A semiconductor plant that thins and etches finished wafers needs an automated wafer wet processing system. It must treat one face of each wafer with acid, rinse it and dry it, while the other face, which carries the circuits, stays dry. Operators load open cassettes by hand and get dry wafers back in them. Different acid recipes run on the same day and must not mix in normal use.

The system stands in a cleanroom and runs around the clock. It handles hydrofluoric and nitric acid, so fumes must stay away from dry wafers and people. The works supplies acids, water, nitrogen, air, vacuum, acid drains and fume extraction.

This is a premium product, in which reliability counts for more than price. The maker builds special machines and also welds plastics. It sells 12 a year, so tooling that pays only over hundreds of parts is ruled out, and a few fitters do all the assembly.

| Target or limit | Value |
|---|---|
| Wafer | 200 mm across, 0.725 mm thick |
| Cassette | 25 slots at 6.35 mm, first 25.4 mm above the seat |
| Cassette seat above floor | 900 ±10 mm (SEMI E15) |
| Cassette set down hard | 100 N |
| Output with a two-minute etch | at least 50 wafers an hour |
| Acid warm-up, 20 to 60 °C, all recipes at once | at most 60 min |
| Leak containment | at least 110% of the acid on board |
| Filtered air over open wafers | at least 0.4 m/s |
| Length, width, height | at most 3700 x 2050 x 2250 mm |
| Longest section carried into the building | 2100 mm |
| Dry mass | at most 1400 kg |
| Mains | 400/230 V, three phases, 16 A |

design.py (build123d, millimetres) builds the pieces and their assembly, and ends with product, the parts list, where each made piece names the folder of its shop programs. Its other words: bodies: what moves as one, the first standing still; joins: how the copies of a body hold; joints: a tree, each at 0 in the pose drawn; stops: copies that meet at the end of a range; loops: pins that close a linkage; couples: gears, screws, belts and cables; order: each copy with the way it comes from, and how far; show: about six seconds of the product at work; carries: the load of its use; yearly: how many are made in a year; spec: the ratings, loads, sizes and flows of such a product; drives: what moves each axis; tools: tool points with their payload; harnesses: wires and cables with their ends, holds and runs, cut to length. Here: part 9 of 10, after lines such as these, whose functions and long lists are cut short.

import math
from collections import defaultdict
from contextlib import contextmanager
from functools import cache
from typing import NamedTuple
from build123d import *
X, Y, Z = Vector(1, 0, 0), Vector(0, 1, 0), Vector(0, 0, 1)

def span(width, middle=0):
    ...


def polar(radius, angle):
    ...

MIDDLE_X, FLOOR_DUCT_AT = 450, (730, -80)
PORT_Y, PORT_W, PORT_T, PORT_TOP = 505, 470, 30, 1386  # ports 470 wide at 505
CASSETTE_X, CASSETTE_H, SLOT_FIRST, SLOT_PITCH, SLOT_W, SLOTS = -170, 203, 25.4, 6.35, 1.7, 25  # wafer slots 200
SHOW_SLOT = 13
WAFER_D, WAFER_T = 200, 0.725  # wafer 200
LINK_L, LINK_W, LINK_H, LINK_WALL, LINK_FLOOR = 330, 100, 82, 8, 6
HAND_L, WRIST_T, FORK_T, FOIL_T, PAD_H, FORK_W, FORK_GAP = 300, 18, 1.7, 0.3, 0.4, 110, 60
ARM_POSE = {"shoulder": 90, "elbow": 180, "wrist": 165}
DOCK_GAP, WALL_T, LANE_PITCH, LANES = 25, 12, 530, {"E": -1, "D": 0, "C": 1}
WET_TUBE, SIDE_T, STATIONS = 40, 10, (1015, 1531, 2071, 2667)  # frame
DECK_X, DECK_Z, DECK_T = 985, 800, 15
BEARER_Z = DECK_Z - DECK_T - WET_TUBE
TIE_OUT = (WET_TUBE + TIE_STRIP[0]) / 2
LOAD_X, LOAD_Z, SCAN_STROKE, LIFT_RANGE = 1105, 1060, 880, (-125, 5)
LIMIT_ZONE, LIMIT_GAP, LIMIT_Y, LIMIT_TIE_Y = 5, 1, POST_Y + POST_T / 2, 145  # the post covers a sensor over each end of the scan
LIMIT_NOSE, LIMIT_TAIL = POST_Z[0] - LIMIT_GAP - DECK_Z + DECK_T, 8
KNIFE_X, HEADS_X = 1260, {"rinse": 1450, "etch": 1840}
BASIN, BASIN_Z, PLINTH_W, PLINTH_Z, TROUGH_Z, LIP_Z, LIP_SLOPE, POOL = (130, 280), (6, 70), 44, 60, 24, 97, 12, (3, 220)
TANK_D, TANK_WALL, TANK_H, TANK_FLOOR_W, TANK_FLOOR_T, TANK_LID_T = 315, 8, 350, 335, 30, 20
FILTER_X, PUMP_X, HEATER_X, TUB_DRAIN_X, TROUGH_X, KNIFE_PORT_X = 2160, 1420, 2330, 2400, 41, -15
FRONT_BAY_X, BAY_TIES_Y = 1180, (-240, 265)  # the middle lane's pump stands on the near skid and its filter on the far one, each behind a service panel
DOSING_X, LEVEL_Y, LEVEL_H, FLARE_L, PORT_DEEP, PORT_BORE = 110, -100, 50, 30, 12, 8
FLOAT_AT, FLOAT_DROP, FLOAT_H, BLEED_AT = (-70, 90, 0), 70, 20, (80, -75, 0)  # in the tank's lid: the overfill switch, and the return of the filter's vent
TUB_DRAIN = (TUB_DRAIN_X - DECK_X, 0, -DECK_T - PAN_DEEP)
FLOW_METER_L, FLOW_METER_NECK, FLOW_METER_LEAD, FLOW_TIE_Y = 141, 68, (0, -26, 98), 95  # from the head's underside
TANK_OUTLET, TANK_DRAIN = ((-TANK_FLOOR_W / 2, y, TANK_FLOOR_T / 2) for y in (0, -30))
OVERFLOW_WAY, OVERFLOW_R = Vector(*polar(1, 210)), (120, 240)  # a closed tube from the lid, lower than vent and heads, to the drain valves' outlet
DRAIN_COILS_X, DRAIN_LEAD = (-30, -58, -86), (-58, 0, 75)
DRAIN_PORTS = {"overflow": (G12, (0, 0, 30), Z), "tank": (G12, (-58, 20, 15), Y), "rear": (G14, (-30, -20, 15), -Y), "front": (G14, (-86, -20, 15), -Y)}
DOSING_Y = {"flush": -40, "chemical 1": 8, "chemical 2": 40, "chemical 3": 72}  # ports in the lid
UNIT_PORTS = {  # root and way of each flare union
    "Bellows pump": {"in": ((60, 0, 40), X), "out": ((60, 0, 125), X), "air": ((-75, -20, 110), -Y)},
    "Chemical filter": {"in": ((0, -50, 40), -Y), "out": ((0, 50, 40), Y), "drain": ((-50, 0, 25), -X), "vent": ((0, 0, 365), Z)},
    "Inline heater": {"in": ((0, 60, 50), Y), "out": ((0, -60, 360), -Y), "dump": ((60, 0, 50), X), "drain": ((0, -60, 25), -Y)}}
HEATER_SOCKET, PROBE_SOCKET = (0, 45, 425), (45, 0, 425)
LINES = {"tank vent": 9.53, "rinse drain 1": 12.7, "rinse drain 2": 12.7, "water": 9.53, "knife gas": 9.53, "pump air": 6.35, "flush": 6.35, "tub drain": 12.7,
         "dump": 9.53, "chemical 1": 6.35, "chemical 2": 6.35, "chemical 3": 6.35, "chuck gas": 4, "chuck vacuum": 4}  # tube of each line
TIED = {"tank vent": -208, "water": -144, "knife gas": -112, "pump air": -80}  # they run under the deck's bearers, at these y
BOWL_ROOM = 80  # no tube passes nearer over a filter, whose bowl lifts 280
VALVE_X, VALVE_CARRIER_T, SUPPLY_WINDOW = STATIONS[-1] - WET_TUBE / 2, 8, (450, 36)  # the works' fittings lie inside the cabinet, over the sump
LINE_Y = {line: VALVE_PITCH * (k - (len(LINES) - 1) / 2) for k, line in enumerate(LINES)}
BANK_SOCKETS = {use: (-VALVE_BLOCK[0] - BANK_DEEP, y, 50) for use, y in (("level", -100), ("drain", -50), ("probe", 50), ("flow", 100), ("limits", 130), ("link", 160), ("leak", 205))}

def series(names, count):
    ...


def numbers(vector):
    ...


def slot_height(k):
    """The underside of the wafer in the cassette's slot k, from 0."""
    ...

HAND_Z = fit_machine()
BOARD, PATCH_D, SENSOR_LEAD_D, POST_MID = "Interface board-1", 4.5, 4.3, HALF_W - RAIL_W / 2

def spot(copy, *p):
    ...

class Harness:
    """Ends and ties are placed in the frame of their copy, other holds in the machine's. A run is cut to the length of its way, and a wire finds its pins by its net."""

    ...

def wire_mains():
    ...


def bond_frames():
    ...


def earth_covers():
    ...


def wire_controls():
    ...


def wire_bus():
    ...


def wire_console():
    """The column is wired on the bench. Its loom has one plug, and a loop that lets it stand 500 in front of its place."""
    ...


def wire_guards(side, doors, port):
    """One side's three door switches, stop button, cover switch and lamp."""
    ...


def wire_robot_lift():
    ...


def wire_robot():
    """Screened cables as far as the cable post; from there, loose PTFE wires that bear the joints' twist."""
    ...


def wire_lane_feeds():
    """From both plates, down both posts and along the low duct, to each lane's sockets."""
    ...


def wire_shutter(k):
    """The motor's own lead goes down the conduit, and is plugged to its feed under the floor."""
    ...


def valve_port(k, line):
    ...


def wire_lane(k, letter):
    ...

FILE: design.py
def pipe_lane(k, letter):
    lane, after, etch, rinse = Y * (LANE_PITCH * LANES[letter]), f"@chuck {letter}", HEADS_X["etch"], HEADS_X["rinse"]

    def port(unit, which):
        at, way = UNIT_PORTS[unit][which]
        return f"{unit}-{k}", Vector(at) + way * FLARE_L, way

    def basin(use, x=0):
        return f"Basin-{2 * k - (use == 'rinse')}", (x, 0, BASIN_Z[0]), -Z

    def drain(which):
        return f"Drain valves-{k}", *DRAIN_PORTS[which][1:]

    def before(which, y):
        """Where a tube turns toward a port of the drain valves."""
        at = spot(*drain(which)[:2])
        return at.X, y, at.Z

    def pipe(name, a, b, *way, d=12.7):
        """Its way: points, and ties as a bearer's number and y."""
        h = Harness(f"{name} {letter}", after)
        a, b = h.hose("tube", d, a, b)
        h.run(a, *(lane + p if len(tuple(p)) == 3 else bearer_tie(h, *p, d) for p in way), b, bend=round(4.7 * d))

    def bearer_tie(h, n, y, d):
        return h.node(lane + (STATIONS[n] + TIE_OUT, y, BEARER_Z - d / 2), X, tie=f"Tie strip-{n}")

    def line(name, to, *way, z=None, after=after):
        """Up from the valve block to the height z, or to ties under the deck's bearers."""
        h, d, y = Harness(f"{name.capitalize()} {letter}", after), LINES[name], LINE_Y[name]
        a, b = h.hose("tube", d, valve_port(k, name), to)
        ties = [bearer_tie(h, n, TIED[name], d) for n in (2, 1) if name in TIED and STATIONS[n] > h.at[b].X]
        rise = [(VALVE_X - 60, y, z)] if z else [(VALVE_X - 60, y, BEARER_Z - d), (2400, TIED[name], BEARER_Z - d)]
        h.run(a, h.at[a] + Z * 60, *(lane + p for p in rise), *ties, *(lane + p for p in way), b, bend=4.5 * d)

    if LANES[letter]:
        suction, delivery, air = [(1550, 0, 173)], [(1590, 0, 258)], [(1345, -130, 500), (1345, -130, 243)]
    else:
        suction, delivery, air = [(1300, 0, 160), (FRONT_BAY_X, -150, 173)], [(FRONT_BAY_X, -250, 258), (1450, 180, 250)], [(1290, -605, 600), (1290, -605, 243)]
    pipe("Suction", (f"Tank floor-{k}", TANK_OUTLET, -X), port("Bellows pump", "in"), (1630, 0, 148), *suction)
    pipe("Delivery", port("Bellows pump", "out"), port("Inline heater", "in"), *delivery, (1650, 180, 250), (etch, 185, 240), (FILTER_X, 195, 215), (HEATER_X, 195, 183))
    near, far = BAY_TIES_Y
    if LANES[letter]:
        hot, feed = [(FILTER_X, -190, 173)], [(FILTER_X, 150, 173), (FILTER_X - 20, 150, 400), (FILTER_X - 130, 140, 575)]
    else:
        hot = [(HEATER_X, near, 735), (2, near), (1, near), (FRONT_BAY_X - 40, near, 720), (FRONT_BAY_X - 40, LANE_PITCH - 190, 620), (FRONT_BAY_X, LANE_PITCH - 190, 173)]
        feed = [(FRONT_BAY_X, LANE_PITCH + 165, 173), (1300, LANE_PITCH + 165, 520), (1300, far, 560), (1380, far, 738), (1, far), (1640, far, 738), (etch - 60, far, 580)]
    pipe("Hot line", port("Inline heater", "out"), port("Chemical filter", "in"), (HEATER_X, -190, 493), *hot)
    pipe("Etch feed", port("Chemical filter", "out"), (f"Flow meter-{k}", (0, 0, FLOW_METER_L), Z), *feed, (etch, 125, 580), (etch, 0, 590))
    pipe("Overflow", (f"Tank lid-{k}", OVERFLOW_WAY * OVERFLOW_R[0], Z), drain("overflow"), *(OVERFLOW_WAY * r + (etch, 0, 613) for r in OVERFLOW_R))
    pipe("Tank drain", (f"Tank floor-{k}", TANK_DRAIN, -X), drain("tank"), before("tank", TANK_DRAIN[1]))
    if LANES[letter]:
        (first, second), low, bleed = ("rear", "front"), [(2040, 0, 158), (2040, -180, 152)], [(FILTER_X, 0, 585)]
    else:
        (first, second), low = ("front", "rear"), [(1055, LANE_PITCH, 158), (1055, 250, 152), (1200, 0, 140), (1400, -180, 140)]
        bleed = [(FRONT_BAY_X, LANE_PITCH, 600), (1250, FLOW_TIE_Y, 640), (1420, FLOW_TIE_Y, 741), (1, FLOW_TIE_Y), (1630, FLOW_TIE_Y, 741), (1690, -50, 600), (etch, -50, 585)]
    pipe("Filter drain", port("Chemical filter", "drain"), drain(first), *low, before(first, -180), d=6.35)
    pipe("Heater drain", port("Inline heater", "drain"), drain(second), (HEATER_X, -195, 152), before(second, -195), d=6.35)
    pipe("Filter vent", port("Chemical filter", "vent"), (f"Tank lid-{k}", BLEED_AT, Z), *bleed, (etch + BLEED_AT[0], BLEED_AT[1], 585), d=6.35)
    for n, x in enumerate((-TROUGH_X, TROUGH_X), 1):
        pipe(f"Return {n}", basin("etch", x), (f"Tank lid-{k}", (x, 0, 0), Z))
        line(f"rinse drain {n}", basin("rinse", x), (rinse + x + 120, LINE_Y[f"rinse drain {n}"], 680), (rinse + x, 0, 700), z=570)
    for name, y in DOSING_Y.items():
        past = math.copysign(max(BOWL_ROOM, abs(LINE_Y[name])), y)
        line(name, (f"Tank lid-{k}", (DOSING_X, y, 0), Z), *((x, past, 620) for x in (HEATER_X, FILTER_X - BOWL_ROOM)), (etch + DOSING_X, y, 620), z=620)
    line("tank vent", (f"Tank lid-{k}", (-DOSING_X, 0, 0), Z), (etch - DOSING_X, LINE_Y["tank vent"], 715), (etch - DOSING_X, 0, 680))
    line("water", basin("rinse"), (rinse, TIED["water"], 735), (rinse, TIED["water"], 630), (rinse, 0, 630))
    line("knife gas", (f"Knife body-{k}", (KNIFE_PORT_X, 0, 0), -Z), (1380, TIED["knife gas"], 730), (KNIFE_X - 48, 0, 700))
    line("pump air", port("Bellows pump", "air"), (1370, TIED["pump air"], 735), *air, after=f"Valve bank-{k}")
    line("tub drain", (f"Deck-{k}", Vector(TUB_DRAIN) - Z, -Z), (TUB_DRAIN_X, 0, 680), z=600)
    line("dump", port("Inline heater", "dump"), (2490, 10, 480), (2490, 0, 183), z=480)

    sensors = {"level": (f"Level sensor-{k}", "M12 4", (0, 0, LEVEL_H), Z), "probe": (f"Inline heater-{k}", "M12 4", PROBE_SOCKET, X),
               "flow": (f"Flow meter-{k}", "lead", FLOW_METER_LEAD, -Y)}
    for use, (copy, by, at, out) in sensors.items():
        h, nets = Harness(f"{use.capitalize()} lead {letter}", after), series(f"{use.upper()}{letter}", 3)
        ends = h.end("bank", f"Valve bank-{k}", "M12 4", nets, BANK_SOCKETS[use], -X, keyed="labels"), h.end("sensor", copy, by, nets, at, out, keyed="labels")
        first, last = (h.at[end] + h.out[end] * 40 for end in ends)
        if use == "flow":  # held up over the heater
            clip = h.tape(f"Deck-{k}", lane + (HEATER_X + 50, FLOW_TIE_Y, DECK_Z - DECK_T - SENSOR_LEAD_D / 2), X)
            h.run("bank", first, h.at[clip] + X * 45, clip, bearer_tie(h, 2, FLOW_TIE_Y, SENSOR_LEAD_D), last, "sensor", bend=25, slack=5)
        else:
            h.run("bank", first, last, "sensor", bend=25, slack=12)
        h.cable("3x0.25 cable", *ends, 0.02)

    h, nets = Harness(f"Drain lead {letter}", after), series(f"DRAIN{letter}", 4)
    ends = h.end("bank", f"Valve bank-{k}", "M12 4", nets, BANK_SOCKETS["drain"], -X, keyed="labels"), h.end("valves", f"Drain valves-{k}", "lead", nets, DRAIN_LEAD, Z)
    clip = h.tape(f"Tank shell-{k}", lane + (etch, -TANK_D / 2 - 2.5, 290), X)
    h.run("valves", h.at["valves"] + Z * 70, h.at[clip] - (190, 10, 0), clip, lane + (HEATER_X + 20, -115, 290), h.at["bank"] - X * 45, "bank", bend=30, slack=5)
    h.cable("4x0.25 cable", *ends, 0.5)

    h, nets = Harness(f"Limit leads {letter}", after), series(f"LIMIT{letter}", 4).split()
    h.end("bank", f"Valve bank-{k}", "M12 4", " ".join(nets), BANK_SOCKETS["limits"], -X, keyed="labels")
    ties = [bearer_tie(h, n, LIMIT_TIE_Y, n * SENSOR_LEAD_D) for n in (1, 2)]
    for n, (end, tie) in enumerate(zip(("front", "rear"), ties)):
        h.end(end, f"Limit sensor-{2 * k - 1 + n}", "lead", f"{nets[0]} {nets[2]} {nets[3 - 2 * n]}", (0, 0, LIMIT_TAIL), Z)
        h.run(end, (h.at[end].X, h.at[end].Y, h.at[tie].Z), tie, bend=25)
        h.cable("3x0.14 cable", "bank", end, 0.02)
    h.run(*ties, h.at[ties[1]] + X * 300, h.at["bank"] - X * 50, "bank", bend=40)


wire_mains()
wire_controls()
wire_bus()
wire_console()
wire_robot_lift()
wire_robot()
wire_guards(-1, "J6", "J7")
wire_guards(1, "J8", "J9")
wire_lane_feeds()
bond_frames()
earth_covers()
for count, lane_letter in enumerate(LANES, 1):
    wire_lane(count, lane_letter)
    wire_shutter(count)
    pipe_lane(count, lane_letter)


def reach(x, y, heading):
    """The arm's joint values that bring the wafer's middle to x, y, with the fork pointing along heading."""
    u, v = polar(HAND_L, heading)
    u, v = x - u - MIDDLE_X, y - v
    elbow = 2 * math.degrees(math.acos(math.hypot(u, v) / (2 * LINK_L)))
    shoulder = math.degrees(math.atan2(v, u)) - elbow / 2
    pose = {"shoulder": shoulder, "elbow": elbow, "wrist": (heading - shoulder - elbow + 180) % 360 - 180}
    return {name: round(angle - ARM_POSE[name], 2) for name, angle in pose.items()}


def flow(medium, bar, inlet, outlet, bore):
    return {"of": medium, "bar": bar, "in": numbers(Vector(inlet)), "out": numbers(Vector(outlet)), "bore": bore}


def scans(x):
    return {f"scan {letter}": x - LOAD_X for letter in LANES}


def lifts(z):
    return {f"lift {letter}": z for letter in LANES}


def shutters(angle):
    return {f"crank {letter}": angle for letter in LANES}


def fork_run(places, y, heading, seconds):
    """The fork goes along x in a straight line."""
    return [{"move": reach(x, y, heading), "seconds": seconds, "steady": True} for x in places]


def then(seconds, *moves):
    return {"move": {joint: value for move in moves for joint, value in move.items()}, "seconds": seconds}


ETCH = span(250, HEADS_X["etch"])
TO_CASSETTE, TO_CHUCK = [CASSETTE_X + d for d in (330, 220, 140, 90, 60, 40, 20, 0)], [LOAD_X - d for d in (315, 210, 105, 0)]
OPENED = {"near middle door": 110, **{f"{end} inner hood {letter}": 430 for end in ("front", "rear") for letter in "ED"}}
DRAWN_IN = reach(200, 100, 180)
UNDER_CHUCK = round(LOAD_Z - WAFER_T - HAND_Z - 0.1, 1)
SHOW = [
    then(0.2, {"key": 90, "near middle latch": 90}),
    then(0.8, OPENED, DRAWN_IN, {"cover B": 180, "robot lift": -80, "aligner": 360, "fan": 720}),
    then(0.7, {"cover B": 0}, reach(TO_CASSETTE[0], PORT_Y, 180), {"robot lift": round(slot_height(SHOW_SLOT) + 0.5 - HAND_Z, 1)}),
    *fork_run(TO_CASSETTE[1:] + TO_CASSETTE[-2::-1], PORT_Y, 180, 0.06),
    then(0.3, DRAWN_IN),
    then(0.6, reach(TO_CHUCK[0], 0, 0), {"robot lift": UNDER_CHUCK - 18}, shutters(180)),
    *fork_run(TO_CHUCK[1:], 0, 0, 0.12),
    then(0.2, {"robot lift": UNDER_CHUCK}),
    then(0.2, {"robot lift": UNDER_CHUCK - 18}),
    *fork_run(TO_CHUCK[-2::-1], 0, 0, 0.12),
    then(0.6, shutters(0), scans(ETCH[0])),
    then(0.3, lifts(LIFT_RANGE[0] + 1)),
    then(0.5, scans(ETCH[1])),
    then(1, scans(LOAD_X + 20), {"fan": 1800}),
    then(0.7, lifts(0), dict.fromkeys(OPENED, 0)),
]

WETTED = ("Chuck face", "Basin", "Lip block", "Lip seal", "Knife body", "Knife lip", "Tank floor", "Tank shell", "Tank lid", "Valve block",
          "Bellows pump", "Chemical filter", "Inline heater", "Flow meter", "Liquid trap")
SUPPLY_PORTS = {"rinse drain 1": "G1/2", "water": "G3/8", "chemical 1": "G1/4", "chuck vacuum": "G1/8"}  # one of each size that the works' fittings go into

product = {
    "name": "Single-sided wafer wet processor, three lanes",
    "yearly": 12,
